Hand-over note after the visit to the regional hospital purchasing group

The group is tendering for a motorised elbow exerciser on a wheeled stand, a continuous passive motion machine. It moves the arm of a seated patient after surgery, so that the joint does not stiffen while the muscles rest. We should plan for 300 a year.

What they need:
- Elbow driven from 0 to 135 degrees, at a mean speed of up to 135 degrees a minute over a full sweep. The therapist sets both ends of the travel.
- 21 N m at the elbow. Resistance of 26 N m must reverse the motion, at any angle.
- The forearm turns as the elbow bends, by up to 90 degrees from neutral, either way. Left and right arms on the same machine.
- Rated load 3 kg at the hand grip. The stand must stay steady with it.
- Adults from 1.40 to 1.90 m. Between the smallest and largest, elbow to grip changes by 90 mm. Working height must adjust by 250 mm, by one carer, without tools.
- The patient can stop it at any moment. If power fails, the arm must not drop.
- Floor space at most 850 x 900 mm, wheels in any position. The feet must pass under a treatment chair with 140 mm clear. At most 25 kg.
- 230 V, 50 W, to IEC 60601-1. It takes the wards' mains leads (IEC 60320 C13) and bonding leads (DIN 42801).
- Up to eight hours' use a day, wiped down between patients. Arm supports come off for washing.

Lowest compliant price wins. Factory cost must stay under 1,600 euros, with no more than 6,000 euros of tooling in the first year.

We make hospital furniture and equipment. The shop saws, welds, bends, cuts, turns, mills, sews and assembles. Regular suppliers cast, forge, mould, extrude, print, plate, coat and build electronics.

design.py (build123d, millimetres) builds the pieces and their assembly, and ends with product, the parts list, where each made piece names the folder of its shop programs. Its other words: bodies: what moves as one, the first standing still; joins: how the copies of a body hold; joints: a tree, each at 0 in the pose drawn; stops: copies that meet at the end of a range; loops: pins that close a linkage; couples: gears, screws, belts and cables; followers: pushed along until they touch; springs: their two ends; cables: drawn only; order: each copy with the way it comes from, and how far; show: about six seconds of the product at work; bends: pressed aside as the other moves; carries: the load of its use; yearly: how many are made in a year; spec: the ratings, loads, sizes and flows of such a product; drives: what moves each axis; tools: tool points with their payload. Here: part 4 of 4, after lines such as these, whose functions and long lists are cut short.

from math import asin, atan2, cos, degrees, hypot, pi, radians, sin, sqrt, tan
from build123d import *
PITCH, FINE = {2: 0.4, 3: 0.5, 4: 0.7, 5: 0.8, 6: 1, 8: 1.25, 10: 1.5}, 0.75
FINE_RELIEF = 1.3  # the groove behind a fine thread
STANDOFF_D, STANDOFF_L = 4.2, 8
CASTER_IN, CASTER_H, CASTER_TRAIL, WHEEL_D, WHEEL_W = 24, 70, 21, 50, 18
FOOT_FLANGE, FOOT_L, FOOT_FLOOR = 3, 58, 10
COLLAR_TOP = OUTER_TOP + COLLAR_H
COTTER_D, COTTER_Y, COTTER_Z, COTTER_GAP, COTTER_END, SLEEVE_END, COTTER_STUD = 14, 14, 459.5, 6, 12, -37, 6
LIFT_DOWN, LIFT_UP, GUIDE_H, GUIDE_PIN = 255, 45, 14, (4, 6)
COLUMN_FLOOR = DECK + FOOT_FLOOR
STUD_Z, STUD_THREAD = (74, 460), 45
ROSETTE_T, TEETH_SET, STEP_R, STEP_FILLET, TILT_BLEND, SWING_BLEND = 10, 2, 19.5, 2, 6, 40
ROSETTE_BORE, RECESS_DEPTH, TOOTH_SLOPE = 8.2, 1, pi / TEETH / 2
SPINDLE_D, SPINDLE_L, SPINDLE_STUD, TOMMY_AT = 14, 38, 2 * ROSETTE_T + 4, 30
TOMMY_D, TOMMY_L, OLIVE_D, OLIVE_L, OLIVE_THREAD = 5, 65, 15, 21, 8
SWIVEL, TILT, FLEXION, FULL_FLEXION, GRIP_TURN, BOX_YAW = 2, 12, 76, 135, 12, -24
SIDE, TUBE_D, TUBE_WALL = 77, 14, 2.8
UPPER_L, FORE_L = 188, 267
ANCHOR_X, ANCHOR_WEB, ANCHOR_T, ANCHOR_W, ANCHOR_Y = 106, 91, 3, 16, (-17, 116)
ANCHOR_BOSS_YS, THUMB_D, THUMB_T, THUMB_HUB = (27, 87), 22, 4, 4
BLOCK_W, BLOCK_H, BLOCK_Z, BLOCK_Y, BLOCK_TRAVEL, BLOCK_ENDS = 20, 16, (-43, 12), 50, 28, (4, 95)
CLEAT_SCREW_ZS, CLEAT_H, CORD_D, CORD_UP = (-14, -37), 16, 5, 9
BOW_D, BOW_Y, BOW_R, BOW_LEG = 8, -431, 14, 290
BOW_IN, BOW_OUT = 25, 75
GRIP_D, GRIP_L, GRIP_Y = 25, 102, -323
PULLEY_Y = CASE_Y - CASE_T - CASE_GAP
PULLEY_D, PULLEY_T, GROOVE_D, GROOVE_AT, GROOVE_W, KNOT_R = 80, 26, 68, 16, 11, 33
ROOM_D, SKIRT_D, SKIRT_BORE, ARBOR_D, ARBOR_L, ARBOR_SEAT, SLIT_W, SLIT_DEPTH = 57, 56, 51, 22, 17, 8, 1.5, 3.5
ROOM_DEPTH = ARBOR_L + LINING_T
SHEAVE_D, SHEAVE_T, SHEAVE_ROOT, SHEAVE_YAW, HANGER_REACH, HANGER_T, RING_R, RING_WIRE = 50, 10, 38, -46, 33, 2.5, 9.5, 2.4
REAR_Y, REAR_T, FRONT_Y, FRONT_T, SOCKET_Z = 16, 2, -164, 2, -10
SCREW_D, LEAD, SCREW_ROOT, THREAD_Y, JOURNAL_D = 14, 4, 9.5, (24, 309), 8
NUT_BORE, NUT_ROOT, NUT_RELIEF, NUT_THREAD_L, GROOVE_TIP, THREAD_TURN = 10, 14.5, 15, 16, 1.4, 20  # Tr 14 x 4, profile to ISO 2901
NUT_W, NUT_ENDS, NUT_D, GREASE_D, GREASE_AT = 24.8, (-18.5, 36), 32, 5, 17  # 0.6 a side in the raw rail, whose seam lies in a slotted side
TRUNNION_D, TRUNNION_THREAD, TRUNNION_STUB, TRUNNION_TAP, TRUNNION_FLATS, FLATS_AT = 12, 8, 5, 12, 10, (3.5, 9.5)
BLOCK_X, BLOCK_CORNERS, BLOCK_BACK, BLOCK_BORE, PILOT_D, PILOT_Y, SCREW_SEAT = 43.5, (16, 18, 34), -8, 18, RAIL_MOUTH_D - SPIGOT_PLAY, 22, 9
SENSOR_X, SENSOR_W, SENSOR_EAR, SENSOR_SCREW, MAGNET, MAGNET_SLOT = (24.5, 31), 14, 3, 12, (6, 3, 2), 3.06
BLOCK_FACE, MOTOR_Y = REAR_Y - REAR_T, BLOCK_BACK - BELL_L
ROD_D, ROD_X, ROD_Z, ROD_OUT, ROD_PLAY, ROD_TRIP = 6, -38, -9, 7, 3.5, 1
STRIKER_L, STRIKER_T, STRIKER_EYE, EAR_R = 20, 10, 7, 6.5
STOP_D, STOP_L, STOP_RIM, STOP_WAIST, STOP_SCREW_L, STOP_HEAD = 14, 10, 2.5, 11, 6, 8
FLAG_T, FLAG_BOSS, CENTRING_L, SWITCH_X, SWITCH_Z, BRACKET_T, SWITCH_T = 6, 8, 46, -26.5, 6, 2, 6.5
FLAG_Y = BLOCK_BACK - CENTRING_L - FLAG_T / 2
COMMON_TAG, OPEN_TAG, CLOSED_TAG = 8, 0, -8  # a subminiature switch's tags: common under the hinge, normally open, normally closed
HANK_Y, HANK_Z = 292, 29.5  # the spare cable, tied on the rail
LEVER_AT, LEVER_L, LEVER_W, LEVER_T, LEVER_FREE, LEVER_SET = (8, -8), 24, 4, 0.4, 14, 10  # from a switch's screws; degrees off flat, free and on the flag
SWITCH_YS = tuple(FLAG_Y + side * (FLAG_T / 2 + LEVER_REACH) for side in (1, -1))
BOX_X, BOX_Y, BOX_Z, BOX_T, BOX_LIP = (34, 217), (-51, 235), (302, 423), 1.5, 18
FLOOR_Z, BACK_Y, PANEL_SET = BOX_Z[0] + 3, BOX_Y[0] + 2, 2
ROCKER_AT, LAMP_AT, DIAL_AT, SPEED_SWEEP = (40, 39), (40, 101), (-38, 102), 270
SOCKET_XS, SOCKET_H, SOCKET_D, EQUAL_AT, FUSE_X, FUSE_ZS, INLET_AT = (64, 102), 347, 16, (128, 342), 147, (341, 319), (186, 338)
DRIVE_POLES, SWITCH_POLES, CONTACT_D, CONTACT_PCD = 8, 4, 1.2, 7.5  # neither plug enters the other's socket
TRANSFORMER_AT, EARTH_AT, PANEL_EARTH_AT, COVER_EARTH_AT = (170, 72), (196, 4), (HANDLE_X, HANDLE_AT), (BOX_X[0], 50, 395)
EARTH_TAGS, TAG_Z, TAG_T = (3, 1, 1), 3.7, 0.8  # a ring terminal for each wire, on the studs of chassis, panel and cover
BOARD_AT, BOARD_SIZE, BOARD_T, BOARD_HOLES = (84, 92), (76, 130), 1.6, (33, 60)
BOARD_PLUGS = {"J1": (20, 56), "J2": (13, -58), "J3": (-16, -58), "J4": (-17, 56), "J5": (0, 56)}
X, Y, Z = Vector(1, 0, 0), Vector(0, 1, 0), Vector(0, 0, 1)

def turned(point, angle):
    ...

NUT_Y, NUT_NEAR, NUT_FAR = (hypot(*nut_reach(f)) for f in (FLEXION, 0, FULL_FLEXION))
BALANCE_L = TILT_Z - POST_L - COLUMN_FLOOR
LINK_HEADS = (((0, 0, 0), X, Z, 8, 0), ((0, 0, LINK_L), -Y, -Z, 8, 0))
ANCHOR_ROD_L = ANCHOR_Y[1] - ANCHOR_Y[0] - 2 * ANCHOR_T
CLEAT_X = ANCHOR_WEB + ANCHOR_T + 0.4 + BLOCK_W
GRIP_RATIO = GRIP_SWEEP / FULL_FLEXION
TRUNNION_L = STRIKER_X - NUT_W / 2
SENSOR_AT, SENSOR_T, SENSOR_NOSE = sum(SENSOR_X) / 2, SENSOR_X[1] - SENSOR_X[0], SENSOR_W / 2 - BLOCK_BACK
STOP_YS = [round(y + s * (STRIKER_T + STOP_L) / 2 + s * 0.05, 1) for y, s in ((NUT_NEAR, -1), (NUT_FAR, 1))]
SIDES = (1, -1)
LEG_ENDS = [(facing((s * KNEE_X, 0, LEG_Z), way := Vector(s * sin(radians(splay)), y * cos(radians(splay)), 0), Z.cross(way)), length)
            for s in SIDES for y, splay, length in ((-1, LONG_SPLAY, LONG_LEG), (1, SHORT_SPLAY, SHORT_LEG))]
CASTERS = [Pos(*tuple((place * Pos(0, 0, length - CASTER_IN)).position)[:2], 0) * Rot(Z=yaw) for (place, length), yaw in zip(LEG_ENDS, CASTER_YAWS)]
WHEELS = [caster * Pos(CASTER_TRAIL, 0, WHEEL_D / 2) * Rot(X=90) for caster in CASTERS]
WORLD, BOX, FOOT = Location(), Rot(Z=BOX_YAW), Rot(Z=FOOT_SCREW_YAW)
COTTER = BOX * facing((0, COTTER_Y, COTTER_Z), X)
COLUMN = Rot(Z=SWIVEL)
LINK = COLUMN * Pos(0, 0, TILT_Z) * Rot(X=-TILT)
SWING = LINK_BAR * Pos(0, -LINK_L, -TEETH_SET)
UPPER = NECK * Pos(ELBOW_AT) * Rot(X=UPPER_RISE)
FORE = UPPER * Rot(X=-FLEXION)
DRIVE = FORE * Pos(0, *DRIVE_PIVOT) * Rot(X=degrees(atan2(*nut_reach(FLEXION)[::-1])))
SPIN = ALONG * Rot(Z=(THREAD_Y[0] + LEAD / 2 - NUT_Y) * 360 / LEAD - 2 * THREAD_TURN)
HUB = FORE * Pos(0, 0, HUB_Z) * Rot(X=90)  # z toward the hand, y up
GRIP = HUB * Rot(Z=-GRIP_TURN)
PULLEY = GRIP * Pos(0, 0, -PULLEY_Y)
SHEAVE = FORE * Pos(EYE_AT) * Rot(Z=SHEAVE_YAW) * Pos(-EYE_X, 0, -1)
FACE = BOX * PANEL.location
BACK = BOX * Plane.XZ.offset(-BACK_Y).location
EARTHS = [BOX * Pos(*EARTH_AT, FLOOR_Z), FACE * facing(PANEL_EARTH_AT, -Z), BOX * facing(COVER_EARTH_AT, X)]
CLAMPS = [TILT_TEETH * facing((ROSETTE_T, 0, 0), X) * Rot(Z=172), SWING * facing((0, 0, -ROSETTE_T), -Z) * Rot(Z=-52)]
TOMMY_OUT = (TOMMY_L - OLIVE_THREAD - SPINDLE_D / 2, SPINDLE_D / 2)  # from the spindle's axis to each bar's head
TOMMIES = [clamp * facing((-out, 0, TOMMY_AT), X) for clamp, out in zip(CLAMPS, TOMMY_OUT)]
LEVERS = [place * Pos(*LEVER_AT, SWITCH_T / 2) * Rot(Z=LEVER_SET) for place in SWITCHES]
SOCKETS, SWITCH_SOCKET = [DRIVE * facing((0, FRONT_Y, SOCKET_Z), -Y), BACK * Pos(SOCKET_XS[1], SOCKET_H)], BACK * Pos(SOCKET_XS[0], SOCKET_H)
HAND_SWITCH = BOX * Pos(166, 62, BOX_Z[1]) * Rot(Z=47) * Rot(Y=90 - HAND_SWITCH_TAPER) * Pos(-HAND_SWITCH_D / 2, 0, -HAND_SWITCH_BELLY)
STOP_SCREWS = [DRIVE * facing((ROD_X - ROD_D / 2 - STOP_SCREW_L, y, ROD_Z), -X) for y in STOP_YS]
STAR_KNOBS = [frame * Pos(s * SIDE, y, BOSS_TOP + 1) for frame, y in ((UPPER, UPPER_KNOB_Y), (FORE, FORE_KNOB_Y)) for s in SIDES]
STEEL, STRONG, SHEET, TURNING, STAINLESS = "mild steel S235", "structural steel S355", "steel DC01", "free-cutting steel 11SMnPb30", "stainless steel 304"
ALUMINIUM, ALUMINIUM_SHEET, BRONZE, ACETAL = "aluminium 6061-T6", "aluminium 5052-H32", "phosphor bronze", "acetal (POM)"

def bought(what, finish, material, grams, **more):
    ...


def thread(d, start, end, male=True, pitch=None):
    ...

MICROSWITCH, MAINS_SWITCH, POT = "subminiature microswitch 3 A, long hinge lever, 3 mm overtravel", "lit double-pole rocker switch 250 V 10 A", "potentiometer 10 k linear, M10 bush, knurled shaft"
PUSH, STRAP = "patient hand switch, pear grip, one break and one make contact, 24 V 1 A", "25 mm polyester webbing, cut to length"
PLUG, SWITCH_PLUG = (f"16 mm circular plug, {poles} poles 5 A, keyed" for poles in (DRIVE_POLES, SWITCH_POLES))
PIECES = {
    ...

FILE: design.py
    "Trunnion screw": bought("flanged button head screw ISO 7380-2 M6 x 10", "stainless steel", STAINLESS, 4, threads=[thread(6, 0, -10)]),
    "Stop screw": bought(f"knurled thumb screw M3 x {STOP_SCREW_L}, head {STOP_HEAD} mm", "stainless steel", STAINLESS, 1.5, threads=[thread(3, 0, -STOP_SCREW_L)]),
    "Centring spring": bought("compression spring 1 x 9, 51 long free, 2 N/mm", "steel", "spring steel", 3),
    "Limit switch": bought(MICROSWITCH, "black plastic", "PBT-GF30", 2),
    "Limit switch lever": bought(MICROSWITCH, "stainless steel", STAINLESS, 0.3),
    **{name: bought(f"16 mm circular panel socket, {poles} poles 5 A, keyed", "nickel", "zinc", 12, threads=[thread(16, 0, -10, pitch=1), thread(15, 2, 8, pitch=1)])
       for name, poles in (("Socket", DRIVE_POLES), ("Hand switch socket", SWITCH_POLES))},
    "Socket nut": bought("panel nut M16 x 1", "nickel", "brass C360", 3, threads=[thread(16, 0, 3, False, 1)]),
    **{name: bought(what, "nickel", "zinc", 18, threads=[thread(15, 3, 8, False, 1)]) for name, what in (("Plug", PLUG), ("Hand switch plug", SWITCH_PLUG))},
    "Plug boot": bought(PLUG, "black rubber", "TPE", 4),
    "Hand switch plug boot": bought(SWITCH_PLUG, "black rubber", "TPE", 4),
    "Plug sleeve": bought(PLUG, "#e2cfb0 rubber", "TPE", 18),
    "Cable tie": bought("hook-and-loop cable tie 25 mm", "#e8e8e6 fabric", "fabric", 3),
    "Mains switch": bought(MAINS_SWITCH, "black plastic", "PA6 V0", 12),
    "Rocker": bought(MAINS_SWITCH, "#e02818 plastic", "PC V0", 2),
    "Lamp": bought("panel LED lamp, red, M7 bush", "#f04a20 plastic", "PC", 2, threads=[thread(7, 0, -8, pitch=0.75)]),
    "Lamp nut": bought("panel nut M7 x 0.75", "nickel", "brass C360", 0.8, threads=[thread(7, 0, 2, False, 0.75)]),
    "Potentiometer": bought(POT, "zinc steel", STEEL, 12, threads=[thread(10, -BOX_T, 4, pitch=0.75)]),
    "Potentiometer shaft": bought(POT, "aluminium", ALUMINIUM, 2),
    "Potentiometer nut": bought("panel nut M10 x 0.75", "nickel", "brass C360", 1, threads=[thread(10, 0, 2.5, False, 0.75)]),
    "Speed knob": bought("push-on knob 20 mm for a knurled 6 mm shaft", "#c9cbcb plastic", "ABS", 4),
    "Mains inlet": bought("IEC 60320 C14 inlet 250 V 10 A", "black plastic", "PA6 V0", 12),
    "Fuse holder": bought("panel fuse holder with 5 x 20 fuse T 500 mA 250 V", "black plastic", "PBT-GF30 V0", 6, threads=[thread(12, 0, -10, pitch=1)]),
    "Fuse holder nut": bought("panel nut M12 x 1", "black plastic", "PA6", 1, threads=[thread(12, 0, 3, False, 1)]),
    "Equipotential pin": bought("equipotential pin DIN 42801, M6", "brass", "brass C360", 9, threads=[thread(6, 0, -12)]),
    "Equipotential nut": {"bought": "ISO4035 M6"},
    "Serrated washer": bought("serrated lock washer DIN 6798 A, M4", "zinc steel", "spring steel", 0.1),
    "Earth tag": bought("ring terminal M4, 1.5 mm2", "tin", "copper", 0.4),
    "Transformer": bought("toroidal isolating transformer 2 x 115 V to 18 V, 50 VA, with thermal fuse and mounting washer", "#30302c plastic", "copper", 950),
    "Hand switch": bought(PUSH, "black plastic", "ABS", 35),
    "Hand switch button": bought(PUSH, "black plastic", "ABS", 1),
}

PLANNED = {
    "Clamp spindle": [thread(8, 0, -SPINDLE_STUD)], "Tommy bar": [thread(5, TOMMY_L, TOMMY_L - OLIVE_THREAD)],
    "Link": [thread(8, *[Vector(centre) + way * (TEETH_SET - depth) for depth in (RECESS_DEPTH, ROSETTE_T)], False) for centre, way, *_ in LINK_HEADS],
    "Anchor rod": [thread(8, 0, ANCHOR_ROD_L)], "Thumb nut": [thread(8, 0, THUMB_T + THUMB_HUB, False)],
    "Column stud": [thread(10, 0, STUD_THREAD)], "Column foot": [thread(10, 0, FOOT_FLOOR, False)],
    "Trunnion": [thread(TRUNNION_THREAD, -FINE_RELIEF, -TRUNNION_STUB, pitch=FINE), thread(6, TRUNNION_L, TRUNNION_L - TRUNNION_TAP, False)],
    "Drive nut": [thread(TRUNNION_THREAD, (s * NUT_W / 2, 0, 0), (s * NUT_RELIEF / 2, 0, 0), False, FINE) for s in SIDES],
}
for name, planned in PLANNED.items():
    PIECES[name]["threads"] = planned


def named(text):
    """Copies from a list such as "Yoke, Nut lug 1 2"."""
    copies = []
    for item in text.split(","):
        words = item.split()
        numbers = [w for w in words if w.isdigit()] or ["1"]
        name = " ".join(w for w in words if not w.isdigit())
        copies += [name] if name.startswith("@") else [f"{name}-{n}" for n in numbers]
    return copies


def spot(frame, *point):
    return list((frame * Pos(*point)).position)


def aim(frame, way):
    return list((frame * Pos(Vector(way).normalized())).position - frame.position)


def joined(how, *pairs):
    """Each (copies, copies): one to many, or pair by pair."""
    joins = []
    for first, second in pairs:
        a, b = named(first), named(second)
        joins += [[p, q, how] for p, q in zip(a * len(b) if len(a) == 1 else a, b)]
    return joins


def put(copies, frame=None, way=None, travel=30, **more):
    return {"put": named(copies), **({"from": aim(frame, way), "travel": travel} if frame else {}), **more}


def both(first, second, frame, way, travel=30):
    """Two copies that go in from opposite sides."""
    return [put(first, frame, way, travel), put(second, frame, -Vector(way), travel)]


def group(name, *steps):
    return {"group": name, "steps": list(steps)}


def joint(name, kind, on, moves, frame, at, axis, limits=None, **more):
    return {"name": name, "type": kind, "on": on, "moves": moves, "at": spot(frame, *at), "axis": aim(frame, axis), **({"range": limits} if limits else {}), **more}


def cable(d, finish, *runs):
    """Runs of (body, frame, points); at each point it heads from the one before to the one after."""
    points = [(body, Vector(spot(frame, *p))) for body, frame, run in runs for p in run]
    ways = [(points[min(k + 1, len(points) - 1)][1] - p).normalized() if k < len(points) - 1 else Vector() for k, (_, p) in enumerate(points)]
    return {"d": d, "finish": finish, "through": [[body, list(p), aim(WORLD, way + (ways[k - 1] if k else Vector()))] for k, ((body, p), way) in enumerate(zip(points, ways))]}


BODIES = {
    "stand": named("Long leg right"),
    **{f"caster {n}": named(f"Caster fork {n}, Caster pedal {n}") for n in range(1, 5)},
    **{f"wheel {n}": named(f"Caster wheel {n}") for n in range(1, 5)},
    "hand knob": named("Hand knob"),
    "speed knob": named("Speed knob, Potentiometer shaft"),
    "column": named("Inner column, Column stop, Stop dowel 1 2, Post, Post bolt, Post nut"),
    "link": named("Link"),
    "tilt spindle": named("Clamp spindle 1"),
    "swing spindle": named("Clamp spindle 2"),
    "tilt lever": named("Tommy bar 1, Olive 1"),
    "swing lever": named("Tommy bar 2, Olive 2"),
    "upper arm": named("Neck, Bracket arm, Yoke, Nut lug 1 2, Upper tube 1 2, Hinge fork 1 2, Hinge bush 1 2 3 4, Upper band 1 2, Plate bracket, Anchor boss 1 2, Knob boss 1 2, Strap loop 1 2, Star knob 1 2,"
                       "Side plate, Long rivet, Short rivet, Protractor, Dial spacer 1 2, Dial screw 1 2, Upper tape 1 2, Upper foam, Upper fleece, Upper piping, Upper strap, Buckle 1, Pivot bush 1 2,"
                       "Anchor bracket, Anchor screw 1 2 3 4, Anchor rod"),
    "lower thumb nut": named("Thumb nut 1"),
    "upper thumb nut": named("Thumb nut 2"),
    "anchor": named("Anchor block, Cleat, Cleat screw 1 2"),
    "forearm": named("Forearm tube 1 2, Hinge tongue 1 2, Forearm band 1 2, Drive lug 1 2, Knob boss 3 4, Strap loop 3 4, Hinge pin, Pointer pin, Pointer,"
                     "Forearm tape 1 2, Forearm foam, Forearm fleece, Forearm piping, Forearm strap, Buckle 2, Pivot screw 1 2, Pivot stub 1 2, Pivot dowel 1 2, Sensor magnet"),
    "right wrist knob": named("Star knob 3"),
    "left wrist knob": named("Star knob 4"),
    "bow": named("Bow, Outrigger, Eye, Hub, Hub bush 1 2, Stop pin, Spring case, Return spring, Sheave hanger, Sheave axle, Sheave nut, Eye bolt, Eye bolt nut, Link ring"),
    "grip": named("Stirrup, Grip, Grip screw 1 2, Grip axle, Drive pin, Spring arbor, Friction lining, Clutch washer, Disc spring 1 2, Pulley nut"),
    "pulley": named("Large pulley"),
    "sheave": named("Sheave"),
    "drive": named("Rear plate, Plate screw 1 2, Front plate, Top cover, Bottom cover, Cover screw 1 2 3 4 5 6 7 8, Cover nut 1 2 3 4 5 6 7 8, Rail, Rail flange, Rail end, Rail scale, End bush, Flange screw 1 2, Bearing block,"
                   "Block bush 1 2, Angle sensor, Sensor screw, Bearing outer ring 1 2, Bearing cap, Motor bell, Bell screw 1 2 3 4, Gearmotor, Motor screw 1 2 3 4, Rod bush 1 2, Centring spring 1 2,"
                   "Switch bracket, Bracket screw 1 2, Bracket nut 1 2, Limit switch 1 2, Switch nut plate 1 2, Switch screw 1 2 3 4, Socket 1, Socket nut 1, Plug 1, Plug sleeve, Cable tie"),
    "screw": named("Lead screw, Bearing inner ring 1 2, Thrust spacer, Thrust nut, Coupling, Set screw 1 2, Motor shaft"),
    "nut": named("Drive nut, Trunnion 1 2, Trunnion screw, Striker, Striker screw"),
    "limit rod": named("Limit rod, Rod clip, End pin 1 2, Flag, Flag screw"),
    "extension stop": named("Limit stop 1"),
    "flexion stop": named("Limit stop 2"),
    "extension screw": named("Stop screw 1"),
    "flexion screw": named("Stop screw 2"),
    "flexion lever": named("Limit switch lever 1"),
    "extension lever": named("Limit switch lever 2"),
}

JOINS = [
    # MIG on the base, TIG on the head (in jigs, with the hinge and pivot bores reamed in line afterwards; neck and bracket arm are ground to a vee and welded through all round), resistance welds on the basket
    *joined("weld", ("Long leg right, Long leg left", "Short leg right, Short leg left"), ("Front cross tube", "Long leg right, Long leg left"), ("Rear cross tube", "Short leg right, Short leg left"),
            ("Caster insert 1 2 3 4", "Long leg right, Short leg right, Long leg left, Short leg left"),
            ("Neck", "Bracket arm"), ("Yoke", "Bracket arm, Nut lug 1 2, Upper tube 1 2"), ("Upper tube 1", "Hinge fork 1, Upper band 1 2, Plate bracket, Anchor boss 1 2, Knob boss 1, Strap loop 1"),
            ("Upper tube 2", "Hinge fork 2, Upper band 1 2, Knob boss 2, Strap loop 2"), ("Plate bracket", "Upper band 2"),
            ("Forearm tube 1", "Hinge tongue 1, Forearm band 1 2, Drive lug 1, Knob boss 3, Strap loop 3"), ("Forearm tube 2", "Hinge tongue 2, Forearm band 1 2, Drive lug 2, Knob boss 4, Strap loop 4"),
            ("Bow", "Outrigger, Hub, Stop pin"), ("Outrigger", "Eye"), ("Stirrup", "Grip axle"), ("Rail", "Rail flange, Rail end"),
            ("Basket rim", "Basket sling 1 2, Basket stay, Basket hook, Basket peg"), ("Basket hook", "Basket stay")),
    *joined("press", ("End cap 1 2 3 4", "Long leg right, Short leg right, Long leg left, Short leg left"), ("Inner column", "Stop dowel 1 2"), ("Hinge tongue 1 2", "Hinge pin, Pointer pin"),
            ("Hinge fork 1", "Hinge bush 1 3"), ("Hinge fork 2", "Hinge bush 2 4"), ("Pivot bush 1 2", "Nut lug 1 2"), ("Hub", "Hub bush 1 2"), ("Grip axle", "Drive pin"),
            ("Drive lug 1 2", "Pivot dowel 1 2"), ("Limit rod", "End pin 1 2"),
            ("Rail end", "End bush, Rod bush 2"), ("Bearing block", "Block bush 1 2, Rod bush 1"), ("Rear plate", "Cover nut 5 6 7 8"), ("Front plate", "Cover nut 1 2 3 4"), ("Switch bracket", "Bracket nut 1 2"),
            ("Box cover", "Earth stud 3"), ("Box chassis", "Panel nut 1 2, Box nut 1 2, Inlet nut 1 2, Standoff 1 2 3 4, Earth stud"), ("Speed knob", "Potentiometer shaft"), ("Front panel", "Earth stud 2, Box nut 3 4")),
    *joined("snap", ("Mains switch", "Front panel")),
    # the pads lie on hook-and-loop tape and peel off for washing
    *joined("glue", ("Upper foam", "Upper tape 1 2"), ("Forearm foam", "Forearm tape 1 2")),
    # adhesive under the tapes, the scale and the feet, retaining compound on the pointer and the magnet
    *joined("glue", ("Upper tape 1 2", "Upper band 1 2"), ("Forearm tape 1 2", "Forearm band 1 2"), ("Rail scale", "Rail"), ("Pointer pin", "Pointer"), ("Pivot stub", "Sensor magnet"), ("Box chassis", "Rubber foot 1 2 3 4")),
    *joined("sew", ("Upper fleece", "Upper foam, Upper piping"), ("Forearm fleece", "Forearm foam, Forearm piping")),
    # each strap runs through its two wire loops and is closed by its buckle
    *joined("tie", ("Upper strap", "Upper tube 1 2, Buckle 1"), ("Forearm strap", "Forearm tube 1 2, Buckle 2")),
    *joined("linked", ("Link ring", "Eye, Eye bolt")),
    *joined("rests", ("Basket hook", "Collar"), ("Box cover", "Basket sling 1 2, Basket stay"), ("Hand switch", "Box cover")),
]

STROKE = [NUT_NEAR - NUT_Y, NUT_FAR - NUT_Y]
ELBOW_RANGE = [-FLEXION, FULL_FLEXION - FLEXION]
# a limit stop slides from its end pin up to the striker, which stands at the other end of the stroke
STOP_RANGES = [[0, NUT_FAR - (STRIKER_T + STOP_L) / 2 - STOP_YS[0]], [NUT_NEAR + (STRIKER_T + STOP_L) / 2 - STOP_YS[1], 0]]
LOOSE, LEVER_CENTRED = 720, {"swing lever": -29}
UNMESH, PER_MM = PITCH[8] * LOOSE / 360, 360 / PITCH[8]
ANCHOR_RANGE = [y - BLOCK_Y for y in BLOCK_ENDS]
UPPER_NUT_RANGE = [-BLOCK_TRAVEL * PER_MM, (ANCHOR_RANGE[1] - BLOCK_TRAVEL) * PER_MM]
JOINTS = [
    *[joint(f"caster {n}", "hinge", "stand", f"caster {n}", place, (0, 0, CASTER_H), Z) for n, place in enumerate(CASTERS, 1)],
    *[joint(f"wheel {n}", "hinge", f"caster {n}", f"wheel {n}", place, (0, 0, 0), Z) for n, place in enumerate(WHEELS, 1)],
    joint("speed", "hinge", "stand", "speed knob", FACE, (*DIAL_AT, 0), Z, [-SPEED_SWEEP / 2, SPEED_SWEEP / 2]),
    joint("column clamp", "screw", "stand", "hand knob", COTTER, (0, 0, 0), -Z, [0, 18 * 360], pitch=PITCH[COTTER_STUD], comes_out=True),
    joint("column", "turn-slide", "stand", "column", WORLD, (0, 0, COLLAR_TOP), Z, [-LIFT_DOWN, LIFT_UP], after={"column clamp": 360}, holds_by=named("Cotter sleeve, Inner column")),
    joint("tilt", "turn-slide", "column", "link", LINK, (0, 0, 0), -X, {"slide": [0, UNMESH], "turn": [-30, 130]}, after={**LEVER_CENTRED, "tilt clamp": LOOSE, "tilt.slide": UNMESH}, holds_by=named("Post, Link")),
    joint("tilt clamp", "screw", "link", "tilt spindle", CLAMPS[0], (0, 0, 0), Z, [0, 10 * 360], pitch=PITCH[8], after=LEVER_CENTRED, comes_out=True),
    joint("swing", "turn-slide", "link", "upper arm", SWING, (0, 0, 0), -Z, {"slide": [0, UNMESH], "turn": [-90, 90]}, after={**LEVER_CENTRED, "tilt.turn": 0, "swing clamp": LOOSE, "swing.slide": UNMESH}, holds_by=named("Link, Neck")),
    joint("swing clamp", "screw", "link", "swing spindle", CLAMPS[1], (0, 0, 0), Z, [0, 10 * 360], pitch=PITCH[8], after=LEVER_CENTRED, comes_out=True),
    *[joint(f"{name} lever", "slide", f"{name} spindle", f"{name} lever", place, (0, 0, out), Z, [out + SPINDLE_D / 2 + OLIVE_THREAD - TOMMY_L, out - SPINDLE_D / 2], holds_by="hand")
      for name, place, out in zip(("tilt", "swing"), TOMMIES, TOMMY_OUT)],
    # the thumb nuts place the anchor: as set, a sweep turns the grip about 150 degrees; with the anchor down at the elbow, 27 degrees; at the top, 264, which spring and cord have in hand
    joint("lower thumb nut", "screw", "upper arm", "lower thumb nut", UPPER, (ANCHOR_X, BLOCK_Y, 0), Y, [end * PER_MM for end in ANCHOR_RANGE], pitch=PITCH[8], after={"upper thumb nut": UPPER_NUT_RANGE[1]}),
    joint("upper thumb nut", "screw", "upper arm", "upper thumb nut", UPPER, (ANCHOR_X, BLOCK_Y, 0), Y, UPPER_NUT_RANGE, pitch=PITCH[8]),
    joint("anchor", "slide", "upper arm", "anchor", UPPER, (ANCHOR_X, BLOCK_Y, 0), Y, ANCHOR_RANGE),
    joint("elbow", "hinge", "upper arm", "forearm", FORE, (0, 0, 0), -X, ELBOW_RANGE, after={"tilt.turn": 0}),
    joint("drive pivot", "hinge", "forearm", "drive", DRIVE, (0, 0, 0), X),
    joint("stroke", "slide", "drive", "nut", DRIVE, (0, NUT_Y, 0), Y, STROKE),
    joint("screw", "hinge", "drive", "screw", DRIVE, (0, 0, 0), Y),
    joint("limit rod", "slide", "drive", "limit rod", DRIVE, (ROD_X, REAR_Y, ROD_Z), Y, [-ROD_PLAY, ROD_PLAY]),
    *[joint(f"{name} switch", "hinge", "drive", f"{name} lever", place, (0, 0, 0), -Z, [LEVER_SET - LEVER_FREE, LEVER_SET]) for name, place in zip(("flexion", "extension"), LEVERS)],
    *[joint(f"{name} stop", "slide", "limit rod", f"{name} stop", DRIVE, (ROD_X, y, ROD_Z), Y, limits, after={"tilt.turn": 0, f"{name} lock": 360, "elbow": elbow}, holds_by=named(f"Stop screw {n}, Limit rod"))
      for n, name, y, limits, elbow in zip((1, 2), ("extension", "flexion"), STOP_YS, STOP_RANGES, ELBOW_RANGE[::-1])],
    *[joint(f"{name} lock", "screw", f"{name} stop", f"{name} screw", place, (0, 0, 0), Z, [0, 5 * 360], pitch=PITCH[3], comes_out=True) for name, place in zip(("extension", "flexion"), STOP_SCREWS)],
    *[joint(f"{side} wrist clamp", "screw", "forearm", f"{side} wrist knob", place, (0, 0, 0), Z, [0, 11 * 360], pitch=PITCH[6], comes_out=True) for side, place in zip(("right", "left"), STAR_KNOBS[2:])],
    joint("forearm length", "slide", "forearm", "bow", FORE, (SIDE, -FORE_L, 0), -Y, [-BOW_IN, BOW_OUT], after={"right wrist clamp": 360, "left wrist clamp": 360}, holds_by=named("Star knob 3, Bow"), comes_out=True),
    joint("forearm rotation", "hinge", "bow", "pulley", HUB, (0, 0, -BOW_Y), -Z),
    joint("slip clutch", "hinge", "pulley", "grip", PULLEY, (0, 0, ROOM_DEPTH), -Z, holds_by=named("Friction lining, Large pulley")),
    joint("sheave", "hinge", "bow", "sheave", SHEAVE, (0, 0, 0), Z),
]

# Thread-locking compound goes on the column stud, the trunnions, the pulley's nut, the set screws and the trunnion, striker, pivot, flange, bell and grip screws.
ORDER = [
    put("Long leg right"), put("Short leg right", WORLD, Y), put("Front cross tube, Rear cross tube", WORLD, -X), put("Long leg left", WORLD, -X), put("Short leg left", WORLD, Y - X),
    put("Caster insert 1 2 3 4", WORLD, -Z),
    *[put(f"End cap {n}", place, Z) for n, (place, _) in enumerate(LEG_ENDS, 1)],
    *[put(f"Caster stem {n}, Caster fork {n}, Caster pedal {n}, Caster wheel {n}", WORLD, -Z) for n in range(1, 5)],
    group("foot", put("Column foot"), put("Column stud", WORLD, Z, 45)),
    group("column", put("Collar"), put("Cotter nut", BOX, -X, 50), put("Cotter sleeve", BOX, -X, 40), put("Inner column", WORLD, Z, 105), put("Column stop", WORLD, -Z), *both("Stop dowel 1", "Stop dowel 2", COLUMN, X, 10),
          put("Hand knob", BOX, -X, 65), put("Column liner", WORLD, -Z, 65), put("Outer column", WORLD, -Z, 340), put("Collar screw", BOX, -X), put("@foot", WORLD, -Z, 360), *both("Foot screw 1", "Foot screw 2", FOOT, X)),
    put("@column", WORLD, Z, 40), put("Clamp washer", WORLD, -Z), put("Column nut", WORLD, -Z),
    group("basket", put("Basket rim"), put("Basket stay", BOX, -Z, 140), put("Basket sling 1 2", BOX, -Z), put("Basket hook", BOX, -X), put("Basket peg", BOX, -X)),
    put("@basket", WORLD, Z, 480),
    group("panel", put("Front panel"), *both("Box nut 4", "Box nut 3", BOX, X, 10), put("Earth stud 2", FACE, Z), put("Serrated washer 2", FACE, -Z), put("Earth nut 3", FACE, -Z), put("Earth tag 4", FACE, -Z), put("Earth nut 4", FACE, -Z),
          put("Handle 1 2", FACE, Z), put("Handle screw 1 2 3 4", FACE, -Z, 10), put("Mains switch, Rocker", FACE, Z, 35), put("Lamp", FACE, Z), put("Lamp nut", FACE, -Z, 16),
          put("Potentiometer, Potentiometer shaft", FACE, -Z, 18), put("Potentiometer nut", FACE, Z), put("Speed knob", FACE, Z)),
    group("cover", put("Box cover"), put("Earth stud 3", BOX, -X), put("Serrated washer 3", BOX, X), put("Earth nut 5", BOX, X), put("Earth tag 5", BOX, X), put("Earth nut 6", BOX, X)),
    group("box", put("Box chassis"), put("Panel nut 1 2", BOX, Z), *both("Box nut 2", "Box nut 1", BOX, X, 10), put("Inlet nut 1 2", BACK, -Z, 10), put("Standoff 1 2 3 4, Earth stud", BOX, -Z), put("Serrated washer 1", BOX, Z), put("Earth nut 1", BOX, Z), *[put(f"Earth tag {n}", BOX, Z) for n in (1, 2, 3)], put("Earth nut 2", BOX, Z),
          put("Fuse holder 2", BACK, Z, 35), put("Fuse holder nut 2", BACK, -Z, 30), put("Fuse holder 1, Equipotential pin, Socket 2, Hand switch socket, Mains inlet", BACK, Z, 35),
          put("Fuse holder nut 1, Equipotential nut, Socket nut 2 3", BACK, -Z, 30), put("Inlet screw 1 2", BACK, Z),
          put("Control board", BOX, Z), put("Board screw 1 2 3 4", BOX, Z), put("Transformer", BOX, Z), put("Transformer bolt", BOX, -Z, 60), put("Transformer nut", BOX, Z),
          put("@panel", BOX, Y, 100), put("Panel screw 1 2", BOX, -Z), put("Rubber foot 1 2 3 4", BOX, -Z), put("@cover", BOX, Z, 125), *both("Box screw 1 3", "Box screw 2 4", BOX, X)),
    put("@box", BOX, Z, 60), put("Hand switch plug, Hand switch plug boot", BACK, Z), put("Plug 2, Plug boot", BACK, Z), put("Hand switch, Hand switch button", BOX, Z),
    put("Balance spring", WORLD, Z, 670),
    put("Post", WORLD, Z, 65), *both("Post bolt", "Post nut", COLUMN, X, 35),
    put("Link", LINK, -X),
    put("Clamp spindle 1", LINK, X), put("Tommy bar 1", TOMMIES[0], -Z, 85), put("Olive 1", TOMMIES[0], Z),
    group("upper arm", put("Upper tube 1"), put("Upper band 1 2", UPPER, -X), put("Upper tube 2", UPPER, -X), put("Hinge fork 1 2", UPPER, -Y), put("Knob boss 1 2", UPPER, Z),
          put("Anchor boss 1 2, Strap loop 1", UPPER, X), put("Strap loop 2", UPPER, -X), put("Plate bracket, Yoke", UPPER, -Z), put("Nut lug 1 2, Bracket arm", UPPER, -Z),
          put("Neck", SWING, Y), *both("Pivot bush 1, Hinge bush 1 2", "Pivot bush 2, Hinge bush 3 4", UPPER, X, 10), put("Upper tape 1 2", UPPER, Z, 10),
          put("Side plate", UPPER, -Z, 60), put("Long rivet, Short rivet", UPPER, X), put("Dial spacer 1 2", UPPER, -X), put("Protractor", UPPER, -X), put("Dial screw 1 2", UPPER, -X)),
    put("@upper arm", SWING, -Z), put("Clamp spindle 2", SWING, -Z), put("Tommy bar 2", TOMMIES[1], -Z, 85), put("Olive 2", TOMMIES[1], Z),
    group("forearm", put("Forearm tube 1"), put("Forearm band 1 2", FORE, -X), put("Forearm tube 2", FORE, -X), put("Hinge tongue 1 2", FORE, Y), put("Knob boss 3 4", FORE, Z),
          *both("Strap loop 3", "Strap loop 4", FORE, X), put("Drive lug 1 2", FORE, -Z), *both("Pivot dowel 1", "Pivot dowel 2", FORE, X, 10), put("Forearm tape 1 2", FORE, Z, 10)),
    put("@forearm", FORE, -Y), *both("Hinge pin", "Pointer pin", FORE, X), put("Pointer", FORE, Y),
    put("Anchor bracket", UPPER, X), put("Anchor screw 1 2", UPPER, X),
    group("anchor", put("Anchor rod"), put("Anchor block", UPPER, Y, 75), put("Cleat", UPPER, X), put("Cleat screw 1 2", UPPER, X), *both("Thumb nut 2", "Thumb nut 1", UPPER, Y, 60)),
    put("@anchor", UPPER, X), *both("Anchor screw 4", "Anchor screw 3", UPPER, Y, 10),
    group("motor", put("Motor bell"), put("Gearmotor, Motor shaft", DRIVE, -Y), put("Motor screw 1 2 3 4", DRIVE, Y, 50)),
    group("switch bracket", put("Switch bracket"), put("Bracket nut 1 2", DRIVE, -Y, 10)),
    group("rear plate", put("Rear plate"), *both("Cover nut 7 8", "Cover nut 5 6", DRIVE, X, 10)),
    group("rail", put("Rail"), put("Rail flange", DRIVE, -Y), put("Rail end", DRIVE, Y), put("End bush, Rod bush 2", DRIVE, Y), put("Rail scale", DRIVE, Z)),
    group("limit rod", put("Limit rod"), put("Limit stop 1", DRIVE, Y, 290), put("Striker", DRIVE, Y, 120), put("Limit stop 2", DRIVE, Y), put("End pin 1 2", DRIVE, -Z, 10), put("Stop screw 1 2", DRIVE, -X, 10)),
    group("front plate", put("Front plate"), *both("Cover nut 3 4", "Cover nut 1 2", DRIVE, X, 10), put("Socket 1", DRIVE, -Y), put("Socket nut 1", DRIVE, Y)),
    group("sensor pivot", put("Pivot stub 1"), put("Sensor magnet", DRIVE, -X, 10)),
    group("drive", put("Bearing block"), *both("Block bush 1", "Block bush 2", DRIVE, X, 15), put("Rod bush 1", DRIVE, Y, 10),
          *[put(f"Bearing outer ring {n}, Bearing inner ring {n}", DRIVE, -Y) for n in (1, 2)], put("Lead screw", DRIVE, Y, 60), put("Thrust spacer", DRIVE, -Y), put("Thrust nut", DRIVE, -Y),
          put("Bearing cap", DRIVE, -Y), put("Coupling", DRIVE, -Y), put("@motor", DRIVE, -Y, 50), put("Bell screw 1 2 3 4", DRIVE, -Y), put("Set screw 1 2", SPIN, -Y),
          put("Angle sensor", DRIVE, -Y), put("Sensor screw", DRIVE, -Y), put("@rear plate", DRIVE, Y, 365), put("Plate screw 1 2", DRIVE, Y),
          put("Drive nut", DRIVE, Y, 136, lead=LEAD, at=spot(DRIVE, 0, NUT_Y, 0)), put("@limit rod", DRIVE, Y, 140),
          put("Centring spring 1", DRIVE, -Y, 110), put("Flag", DRIVE, -Y, 65), put("Centring spring 2", DRIVE, -Y, 60), put("@switch bracket", DRIVE, -Y, 135), put("Bracket screw 1 2", DRIVE, Y),
          put("Rod clip", DRIVE, -X, 10), put("Flag screw", DRIVE, -Z, 10), *[put(f"Limit switch {n}, Limit switch lever {n}", DRIVE, Z, 40) for n in (1, 2)], put("Switch nut plate 1 2", DRIVE, Z, 50),
          # each switch is slid until it opens with the rod 1 mm off centre, and screwed tight
          put("Switch screw 1 2 3 4", DRIVE, -X),
          put("@rail", DRIVE, Y, 320), put("Flange screw 1 2", DRIVE, Y),
          put("Bottom cover", DRIVE, -Z, 45), put("@front plate", DRIVE, -Y), put("Top cover", DRIVE, Z, 60), *both("Cover screw 1 3 5 7", "Cover screw 2 4 6 8", DRIVE, X),
          *both("@sensor pivot", "Pivot stub 2", DRIVE, X)),
    put("@drive", FORE, -Z, 70), *both("Pivot screw 1", "Pivot screw 2", DRIVE, X),
    put("Trunnion 1", DRIVE, X), put("Trunnion 2", DRIVE, -X, aside={"Striker-1": [30 * v for v in aim(DRIVE, Y)]}), *both("Trunnion screw", "Striker screw", DRIVE, X, 40),
    put("Plug 1, Plug sleeve", DRIVE, -Y), put("Cable tie", in_place="tied"),
    group("grip", put("Stirrup"), put("Grip axle", HUB, Z), put("Grip", GRIP, Y), *both("Grip screw 1", "Grip screw 2", GRIP, X)),
    group("sheave", put("Sheave hanger"), put("Eye bolt", SHEAVE, X), put("Eye bolt nut", SHEAVE, -X, 10), put("Sheave", SHEAVE, Z), put("Sheave axle", SHEAVE, Z), put("Sheave nut", SHEAVE, -Z)),
    # the spring goes in slack, with the grip upright, and the cord winds it later; the pulley's nut is set with a torque gauge on the grip
    group("hand piece", put("Bow"), put("Hub, Stop pin", FORE, Z), put("Outrigger", FORE, -Y), put("Eye", FORE, X), *both("Hub bush 2", "Hub bush 1", HUB, Z), put("@grip", HUB, -Z, 80),
          put("Drive pin", GRIP, X), put("Spring case", HUB, Z, 60), put("Spring arbor", HUB, Z, 45), put("Return spring", HUB, Z, 45),
          *[put(name, HUB, Z, 45) for name in ("Friction lining", "Large pulley", "Clutch washer", "Disc spring 1", "Disc spring 2", "Pulley nut")],
          put("@sheave", FORE, Z), put("Link ring", in_place="opened")),
    put("@hand piece", FORE, -Y, 140), put("Star knob 1 2", UPPER, Z), put("Star knob 3 4", FORE, Z),
    # the piping is sewn on round the pad's edge
    *[step for name, frame in (("Upper", UPPER), ("Forearm", FORE)) for step in (
        group(f"{name} pad", put(f"{name} foam"), put(f"{name} fleece", frame, Z), put(f"{name} piping", in_place="wound")), put(f"@{name} pad", frame, Z, 60 if frame is UPPER else 25))],
    put("Upper strap", in_place="threaded"), put("Buckle 1", along="Upper strap-1"), put("Forearm strap", in_place="threaded"), put("Buckle 2", along="Forearm strap-1"),
]


def arc(centre, radius, start, end, steps, rise=0):
    return [(*(a + b for a, b in zip(centre, turned((radius, 0), start + (end - start) * k / steps))), centre[2] + rise * k / steps) for k in range(steps + 1)]


def hank(loops):
    """Long loops of spare cable, drawn together by the tie."""
    points, tie = [], Vector(0, HANK_Y, HANK_Z)
    for k in range(loops + 1):
        way, strand = Y * (1 if k % 2 else -1), tie + Vector(*turned((8, 0), 360 * k / (loops + 1))).rotate(Axis.X, 90)
        out, far = Vector(*turned((17, 0), 35 * k - 15)).rotate(Axis.X, 90), tie + way * (58 + 3 * k) + Z * 9
        points += [strand - way * 14, strand + way * 14, far + out, far + way * 17, far - out]
    return [tuple(p) for p in points[:-3]]


def board_plug(name, up):
    return BOARD_AT[0] + BOARD_PLUGS[name][0], BOARD_AT[1] + BOARD_PLUGS[name][1], FLOOR_Z + STANDOFF_L + BOARD_T + up


def lead(d, finish, *runs):
    return cable(d, finish, *[("stand", frame, points) for frame, points in runs])


CORD_X, CORD_PITCH, SWITCH_TAG_X = CLEAT_X + CORD_UP, (GROOVE_D + CORD_D) / 2, SWITCH_X - SWITCH_T / 2
CORD_OFF, CORD_ON = Vector(spot(UPPER, CORD_X, BLOCK_Y, BLOCK_Z[1] + 2)), Vector(spot(SHEAVE, *turned(((SHEAVE_ROOT + CORD_D) / 2, 0), -SHEAVE_YAW), 0))
LID = BOX_Z[1] + 2.2
# The hank's first loop lies outside the tie, and is drawn out as the rail's end moves away: over a metre of cable is free between the box and the tie.
SLACK = [(x, HANK_Y + y, HANK_Z + z) for x, y, z in ((24, 70, -4), (22, 20, 8), (19, -45, 26), (6, -72, 40), (-10, -45, 34), (-8, 10, 22), (-2, 66, 30), (6, 86, 16), (8, 58, 2))]
# Mains: 230 V, 50 VA (the two primaries go in parallel for 110 V), from the C14 inlet through two T 500 mA fuses and the double-pole switch to the transformer; earth to studs of its own on the chassis, the front panel and the cover.
# 18 V AC, 2.8 A, to J1 and F1, a time-lag 2 A fuse in a holder (some 14 A2s to melt, against 1.05 at switching on): rectified to 27 V, which the run relay K2 connects, Q1 chops to 24 V at most for the motor (0.6 A, 2 A stalled) and K1 reverses; the shunt R1 senses the load. 5 V, 40 mA, for the logic and the sensor.
# J2 goes to the 8-pole drive socket and on by the grey eight-core cable: four cores to the motor and the two limit switches, four to the angle sensor on the housing's pivot.
# Each of the sensor's two dies is programmed in its own drive to give the motor current that the lever allows there, so any box runs any drive. The controller reads the one, and reverses at 26 N m.
# The other sets the comparator U4, which without the controller drops K2 once the current has stood over 32 N m for 0.1 to 0.45 s. A broken sensor lead reads 0 V, and allows none.
# The limit switches are normally closed and lie in the motor's lead, each bridged by a diode on the board: an open one stops that direction without the controller, which sees the current fail and reverses.
# The suppressor D10 across the motor then takes the winding's current, and keeps those diodes under their 100 V.
# J3 goes by the 4-pole socket to the hand switch. Its break contact lies in K2's self-holding coil circuit, so a press stops the motor and it stays stopped, until the next press; unplugged, it leaves the motor dead. K2 also drops if the controller stops pulsing its watchdog.
# J4 goes to the speed potentiometer, J5 to the lamp; the controller is programmed at J6. The screw (6 degrees of lead) and the gearhead hold the arm without power, so there is no brake.
CABLES = [
    cable(CORD_D, "black fabric", ("anchor", WORLD, [(133, -251, 688), (116, -257, 734), (105, -257, 804), (92, -243, 904)]),
          ("anchor", UPPER, [(CORD_X + 8, BLOCK_Y - 3, -42), (CORD_X + 1, BLOCK_Y, -20), (CORD_X, BLOCK_Y, 0), (CORD_X, BLOCK_Y, BLOCK_Z[1] + 2)]),
          ("forearm", WORLD, [tuple(CORD_ON + (CORD_OFF - CORD_ON).normalized() * 2 * BOW_IN)]),
          ("bow", SHEAVE, arc((0, 0, 0), (SHEAVE_ROOT + CORD_D) / 2, -SHEAVE_YAW, -SHEAVE_YAW - 90, 3)),
          ("bow", HUB, arc((0, 0, GROOVE_AT - PULLEY_Y - 2.6), CORD_PITCH, -62, -515, 15, 5.2)),
          ("pulley", GRIP, [*arc((0, 0, GROOVE_AT - PULLEY_Y + 2.6), CORD_PITCH, 180, 100, 3), *[(0, KNOT_R, PULLEY_T - PULLEY_Y + z) for z in (-6, -3, 3)]])),
    cable(11, "black fabric", ("pulley", GRIP, [(0, KNOT_R, PULLEY_T - PULLEY_Y + z) for z in (0.5, 9)])),  # the knot
    cable(5, "#a4a6a2 plastic", ("stand", SOCKETS[1], [(0, 0, 25), (0, 0, 46), (-20, 3, 68)]), ("stand", WORLD, [(2, -84, 378), (-25, -34, 420), (-28, -14, 478), (-13, 14, 530)]),
          ("column", WORLD, [(-3, 20, 630), (-6, 20, 700), (-22, 20, 770), (-32, 24, 830)]), ("drive", DRIVE, [*SLACK, *hank(4)]),
          ("drive", DRIVE, [(-34, 262, 30), (-66, 215, 0), (-66, 100, -42), (-57, -60, -55), (-40, -200, -48), (-22, -265, -34)]), ("drive", SOCKETS[0], [(0, 0, 88), (0, 0, 70), (0, 0, 25)])),
    lead(4, "black rubber", (SWITCH_SOCKET, [(0, 0, 25), (0, 0, 45), (6, 22, 62), (18, 62, 40)]),
         (BOX, [(92, -50, LID + 6), *[(x, y, z + k * (y + 22) / 20) for k in range(4) for x, y, z in arc((76 + 4 * (k % 2), 26 - 2 * k, LID + 4.2 * k), 45 - k, -40, 275, 7, 3.6)]]), (HAND_SWITCH, [(0, 0, -16), (0, 0, 0)])),
    lead(2.4, "brown plastic", (BACK, [(INLET_AT[0] - 7, INLET_AT[1] - 2, -24), (172, 338, -40), (155, 341, -42), (FUSE_X, FUSE_ZS[0], -30)])),
    lead(2.4, "blue plastic", (BACK, [(INLET_AT[0] + 7, INLET_AT[1] - 2, -24), (184, 328, -44), (158, 320, -44), (FUSE_X, FUSE_ZS[1], -30)])),
    lead(2.8, "#9fc030 plastic", (BACK, [(INLET_AT[0], INLET_AT[1] + 2, -24), (188, 338, -36)]), (BOX, [(EARTH_AT[0] - 8, EARTH_AT[1] - 10, 322), (EARTH_AT[0] - 4.5, EARTH_AT[1], FLOOR_Z + 5.6)])),
    lead(2.8, "#9fc030 plastic", (EARTHS[0], [(4.5, 0, 5.6 + TAG_T), (13, 4, 10), (14, 24, 48)]), (BOX, [(207, 110, 361)]), (EARTHS[1], [(2, 18, 12), (0, 4.5, 5.6)])),
    lead(2.8, "#9fc030 plastic", (EARTHS[0], [(0, 4.5, 5.6 + 2 * TAG_T), (-2, 13, 12), (-8, 14, 60)]), (BOX, [(150, 70, 398), (110, 5, 398), (75, 85, 398)]), (EARTHS[2], [(16, 0, 12), (4.5, 0, 5.6)])),
    *[lead(2.4, colour, (BACK, [(FUSE_X - 5, z, -22), (FUSE_X - 14, z + 4, -34)]), (BOX, [(140 + 3 * s, 30, 366), (160 + 5 * s, 100, 372)]), (FACE, [(ROCKER_AT[0] + 5.5 * s, ROCKER_AT[1] - 7, -42), (ROCKER_AT[0] + 5.5 * s, ROCKER_AT[1] - 7, -28)]))
      for s, colour, z in zip(SIDES, ("brown plastic", "blue plastic"), FUSE_ZS)],

    *[lead(2.4, colour, (FACE, [(ROCKER_AT[0] + 5.5 * s, ROCKER_AT[1] + 7, -28), (ROCKER_AT[0] + 5.5 * s, ROCKER_AT[1] + 7, -38)]), (BOX, [(TRANSFORMER_AT[0] + 5 * s, TRANSFORMER_AT[1] + 56, 340), (TRANSFORMER_AT[0] + 5 * s, TRANSFORMER_AT[1] + 43, 330)]))
      for s, colour in zip(SIDES, ("brown plastic", "blue plastic"))],
    *[lead(2.4, "red plastic", (BOX, [(TRANSFORMER_AT[0] - 30.5, TRANSFORMER_AT[1] + 30.5, 330 + 3 * s), (124, 126, 344 + 3 * s), (board_plug("J1", 0)[0] + 2 * s, *board_plug("J1", 24)[1:]), (board_plug("J1", 0)[0] + 2 * s, *board_plug("J1", 11)[1:])])) for s in SIDES],
    *[lead(d, "grey rubber", (BOX, [board_plug(name, 0), board_plug(name, 16)]), (place, [(0, 0, -45), (0, 0, -13)])) for name, d, place in (("J2", 5, SOCKETS[1]), ("J3", 3, SWITCH_SOCKET))],
    lead(3, "grey rubber", (BOX, [board_plug("J4", 0), board_plug("J4", 14)]), (FACE, [(DIAL_AT[0] - 14, DIAL_AT[1] + 6, -26), (DIAL_AT[0], DIAL_AT[1] + 16, -9.5)])),
    *[lead(1.5, colour, (BOX * Pos(1.25 * s, 0, 0), [board_plug("J5", 0), board_plug("J5", 18 - s), (125, 168 + s, 334)]), (FACE, [(LAMP_AT[0] - 8, LAMP_AT[1] + 1.5 * s, -28), (LAMP_AT[0], LAMP_AT[1] + 1.5 * s, -18)]))
      for s, colour in zip(SIDES, ("black plastic", "red plastic"))],
    *[cable(1.8, colour, ("drive", DRIVE, [(2 * s, FRONT_Y + 13, SOCKET_Z), (5 * s, FRONT_Y + 18, SOCKET_Z + 2), (12 * s, MOTOR_Y - 93, -3), (12 * s, MOTOR_Y - 89, 0)])) for s, colour in zip(SIDES, ("red plastic", "black plastic"))],
    *[cable(1.6, colour, ("drive", DRIVE, [(-3, FRONT_Y + 13, SOCKET_Z + lane), (-14, FRONT_Y + 20, SOCKET_Z + 2 * lane), (-31, -122, 12 + lane), (-32, -90, 23 + lane), (SWITCH_TAG_X - out, y + 10 * s - 3, 21 + lane),
                                           (SWITCH_TAG_X - out, y + 10 * s, SWITCH_Z + tag + 4), (SWITCH_TAG_X, y + 6 * s, SWITCH_Z + tag)]))
      for s, y in zip(SIDES, SWITCH_YS) for colour, lane, tag, out in (("yellow plastic", 1.8 * s - 0.9, COMMON_TAG, 0), ("black plastic", 1.8 * s + 0.9, CLOSED_TAG, 2))],
    cable(3, "grey rubber", ("drive", DRIVE, [(3, FRONT_Y + 13, SOCKET_Z - 3), (15, FRONT_Y + 20, SOCKET_Z - 3), (SENSOR_AT, -120, -8), (SENSOR_AT, -40, 0), (SENSOR_AT, BLOCK_BACK - SENSOR_EAR, 0)])),
]

SETTING, MESHED = {"column.slide": -90, "column.turn": -10, "tilt.turn": 20, "swing.turn": 20}, {"tilt.slide": 0, "swing.slide": 0}
product = {
    "name": "Elbow continuous passive motion machine",
    "yearly": 300,
    "pieces": PIECES,
    "bodies": BODIES,
    "joins": JOINS,
    "joints": JOINTS,
    "stops": [{"joint": name, "at": at, "between": named(pair)} for name, at, pair in (
        ("column.slide", -LIFT_DOWN, "Column stop, Column foot"), ("column.slide", LIFT_UP, "Column stop, Collar"),
        ("limit rod", -ROD_PLAY, "Limit rod, Switch bracket"), ("limit rod", ROD_PLAY, "Rod clip, Switch bracket"),
        ("extension stop", 0, "Limit stop 1, End pin 1"), ("flexion stop", 0, "Limit stop 2, End pin 2"))],
    "loops": [{"between": ["nut", "upper arm"], "at": spot(DRIVE, 0, NUT_Y, 0), "axis": aim(DRIVE, X)}],
    "couples": [{"follows": "screw", "drive": "stroke", "ratio": -360 / LEAD, "between": named("Lead screw, Drive nut")},
                {"follows": "forearm rotation", "drive": "elbow", "ratio": GRIP_RATIO, "cable": True}],
    "followers": [*[{"joint": f"{name} switch", "between": named(f"Limit switch lever {n}, Flag"), "toward": -1} for n, name in enumerate(("flexion", "extension"), 1)],
                  {"joint": "anchor", "between": named("Anchor block, Thumb nut 1"), "toward": -1}],
    "springs": [{"copy": "Balance spring-1", "from": ["stand", [0, 0, COLUMN_FLOOR]], "to": ["column", [0, 0, COLUMN_FLOOR + BALANCE_L]]},
                {"copy": "Return spring-1", "from": ["bow", spot(HUB, -(SKIRT_D + SKIRT_BORE) / 4, 0, ARBOR_L / 2 - PULLEY_Y)], "to": ["grip", spot(PULLEY, 0, (ARBOR_D - SLIT_DEPTH) / 2, ARBOR_L / 2)]},
                *[{"copy": f"Centring spring-{n}", "from": ["drive", spot(DRIVE, ROD_X, FLAG_Y + s * (FLAG_T / 2 + CENTRING_L), ROD_Z)], "to": ["limit rod", spot(DRIVE, ROD_X, FLAG_Y + s * FLAG_T / 2, ROD_Z)]} for n, s in enumerate(SIDES, 1)]],
    "bends": [named("Forearm strap, Grip"), named("Forearm strap, Stirrup")],
    "cables": CABLES,
    "order": ORDER,
    # 1 N m on a 4 mm lead at 38 % gives 600 N, which is 21 N m on the shortest lever, 35 mm at full flexion. The sensor reads the housing's angle, and so the lever (132 mm at most);
    # the controller reverses where motor current times lever makes 26 N m, which is 200 N on the longest lever and 735 N on the shortest. 60 rpm run the 235 mm stroke in a minute
    "drives": [{"joint": "elbow", "by": named("Gearmotor, Motor shaft"), "rated": 21, "peak": 26, "speed": 2.25, "brake": False}],
    "tools": [{"on": "Grip-1", "at": spot(GRIP, 0, 0, -GRIP_Y), "payload_kg": 3}],
    "carries": [{"on": named("Forearm band 1 2"), "newtons": 30}, {"on": named("Upper band 1 2"), "newtons": 30}],
    "show": [{"move": LEVER_CENTRED, "seconds": 0.2}, {"move": {"column clamp": 360, "tilt clamp": LOOSE, "swing clamp": LOOSE}, "seconds": 0.4}, {"move": {"tilt.slide": UNMESH, "swing.slide": UNMESH}, "seconds": 0.1},
             {"move": SETTING, "seconds": 0.9}, {"move": MESHED, "seconds": 0.1},
             {"move": {"column clamp": 0, "tilt clamp": 0, "swing clamp": 0}, "seconds": 0.4},
             *[{"move": {**SETTING, **MESHED, "elbow": angle}, "seconds": seconds} for angle, seconds in ((ELBOW_RANGE[0], 1.4), (ELBOW_RANGE[1], 2.4), (0, 1.1))]],
    "spec": {"grams": 21000, "volts": 230, "watts": 50},
}
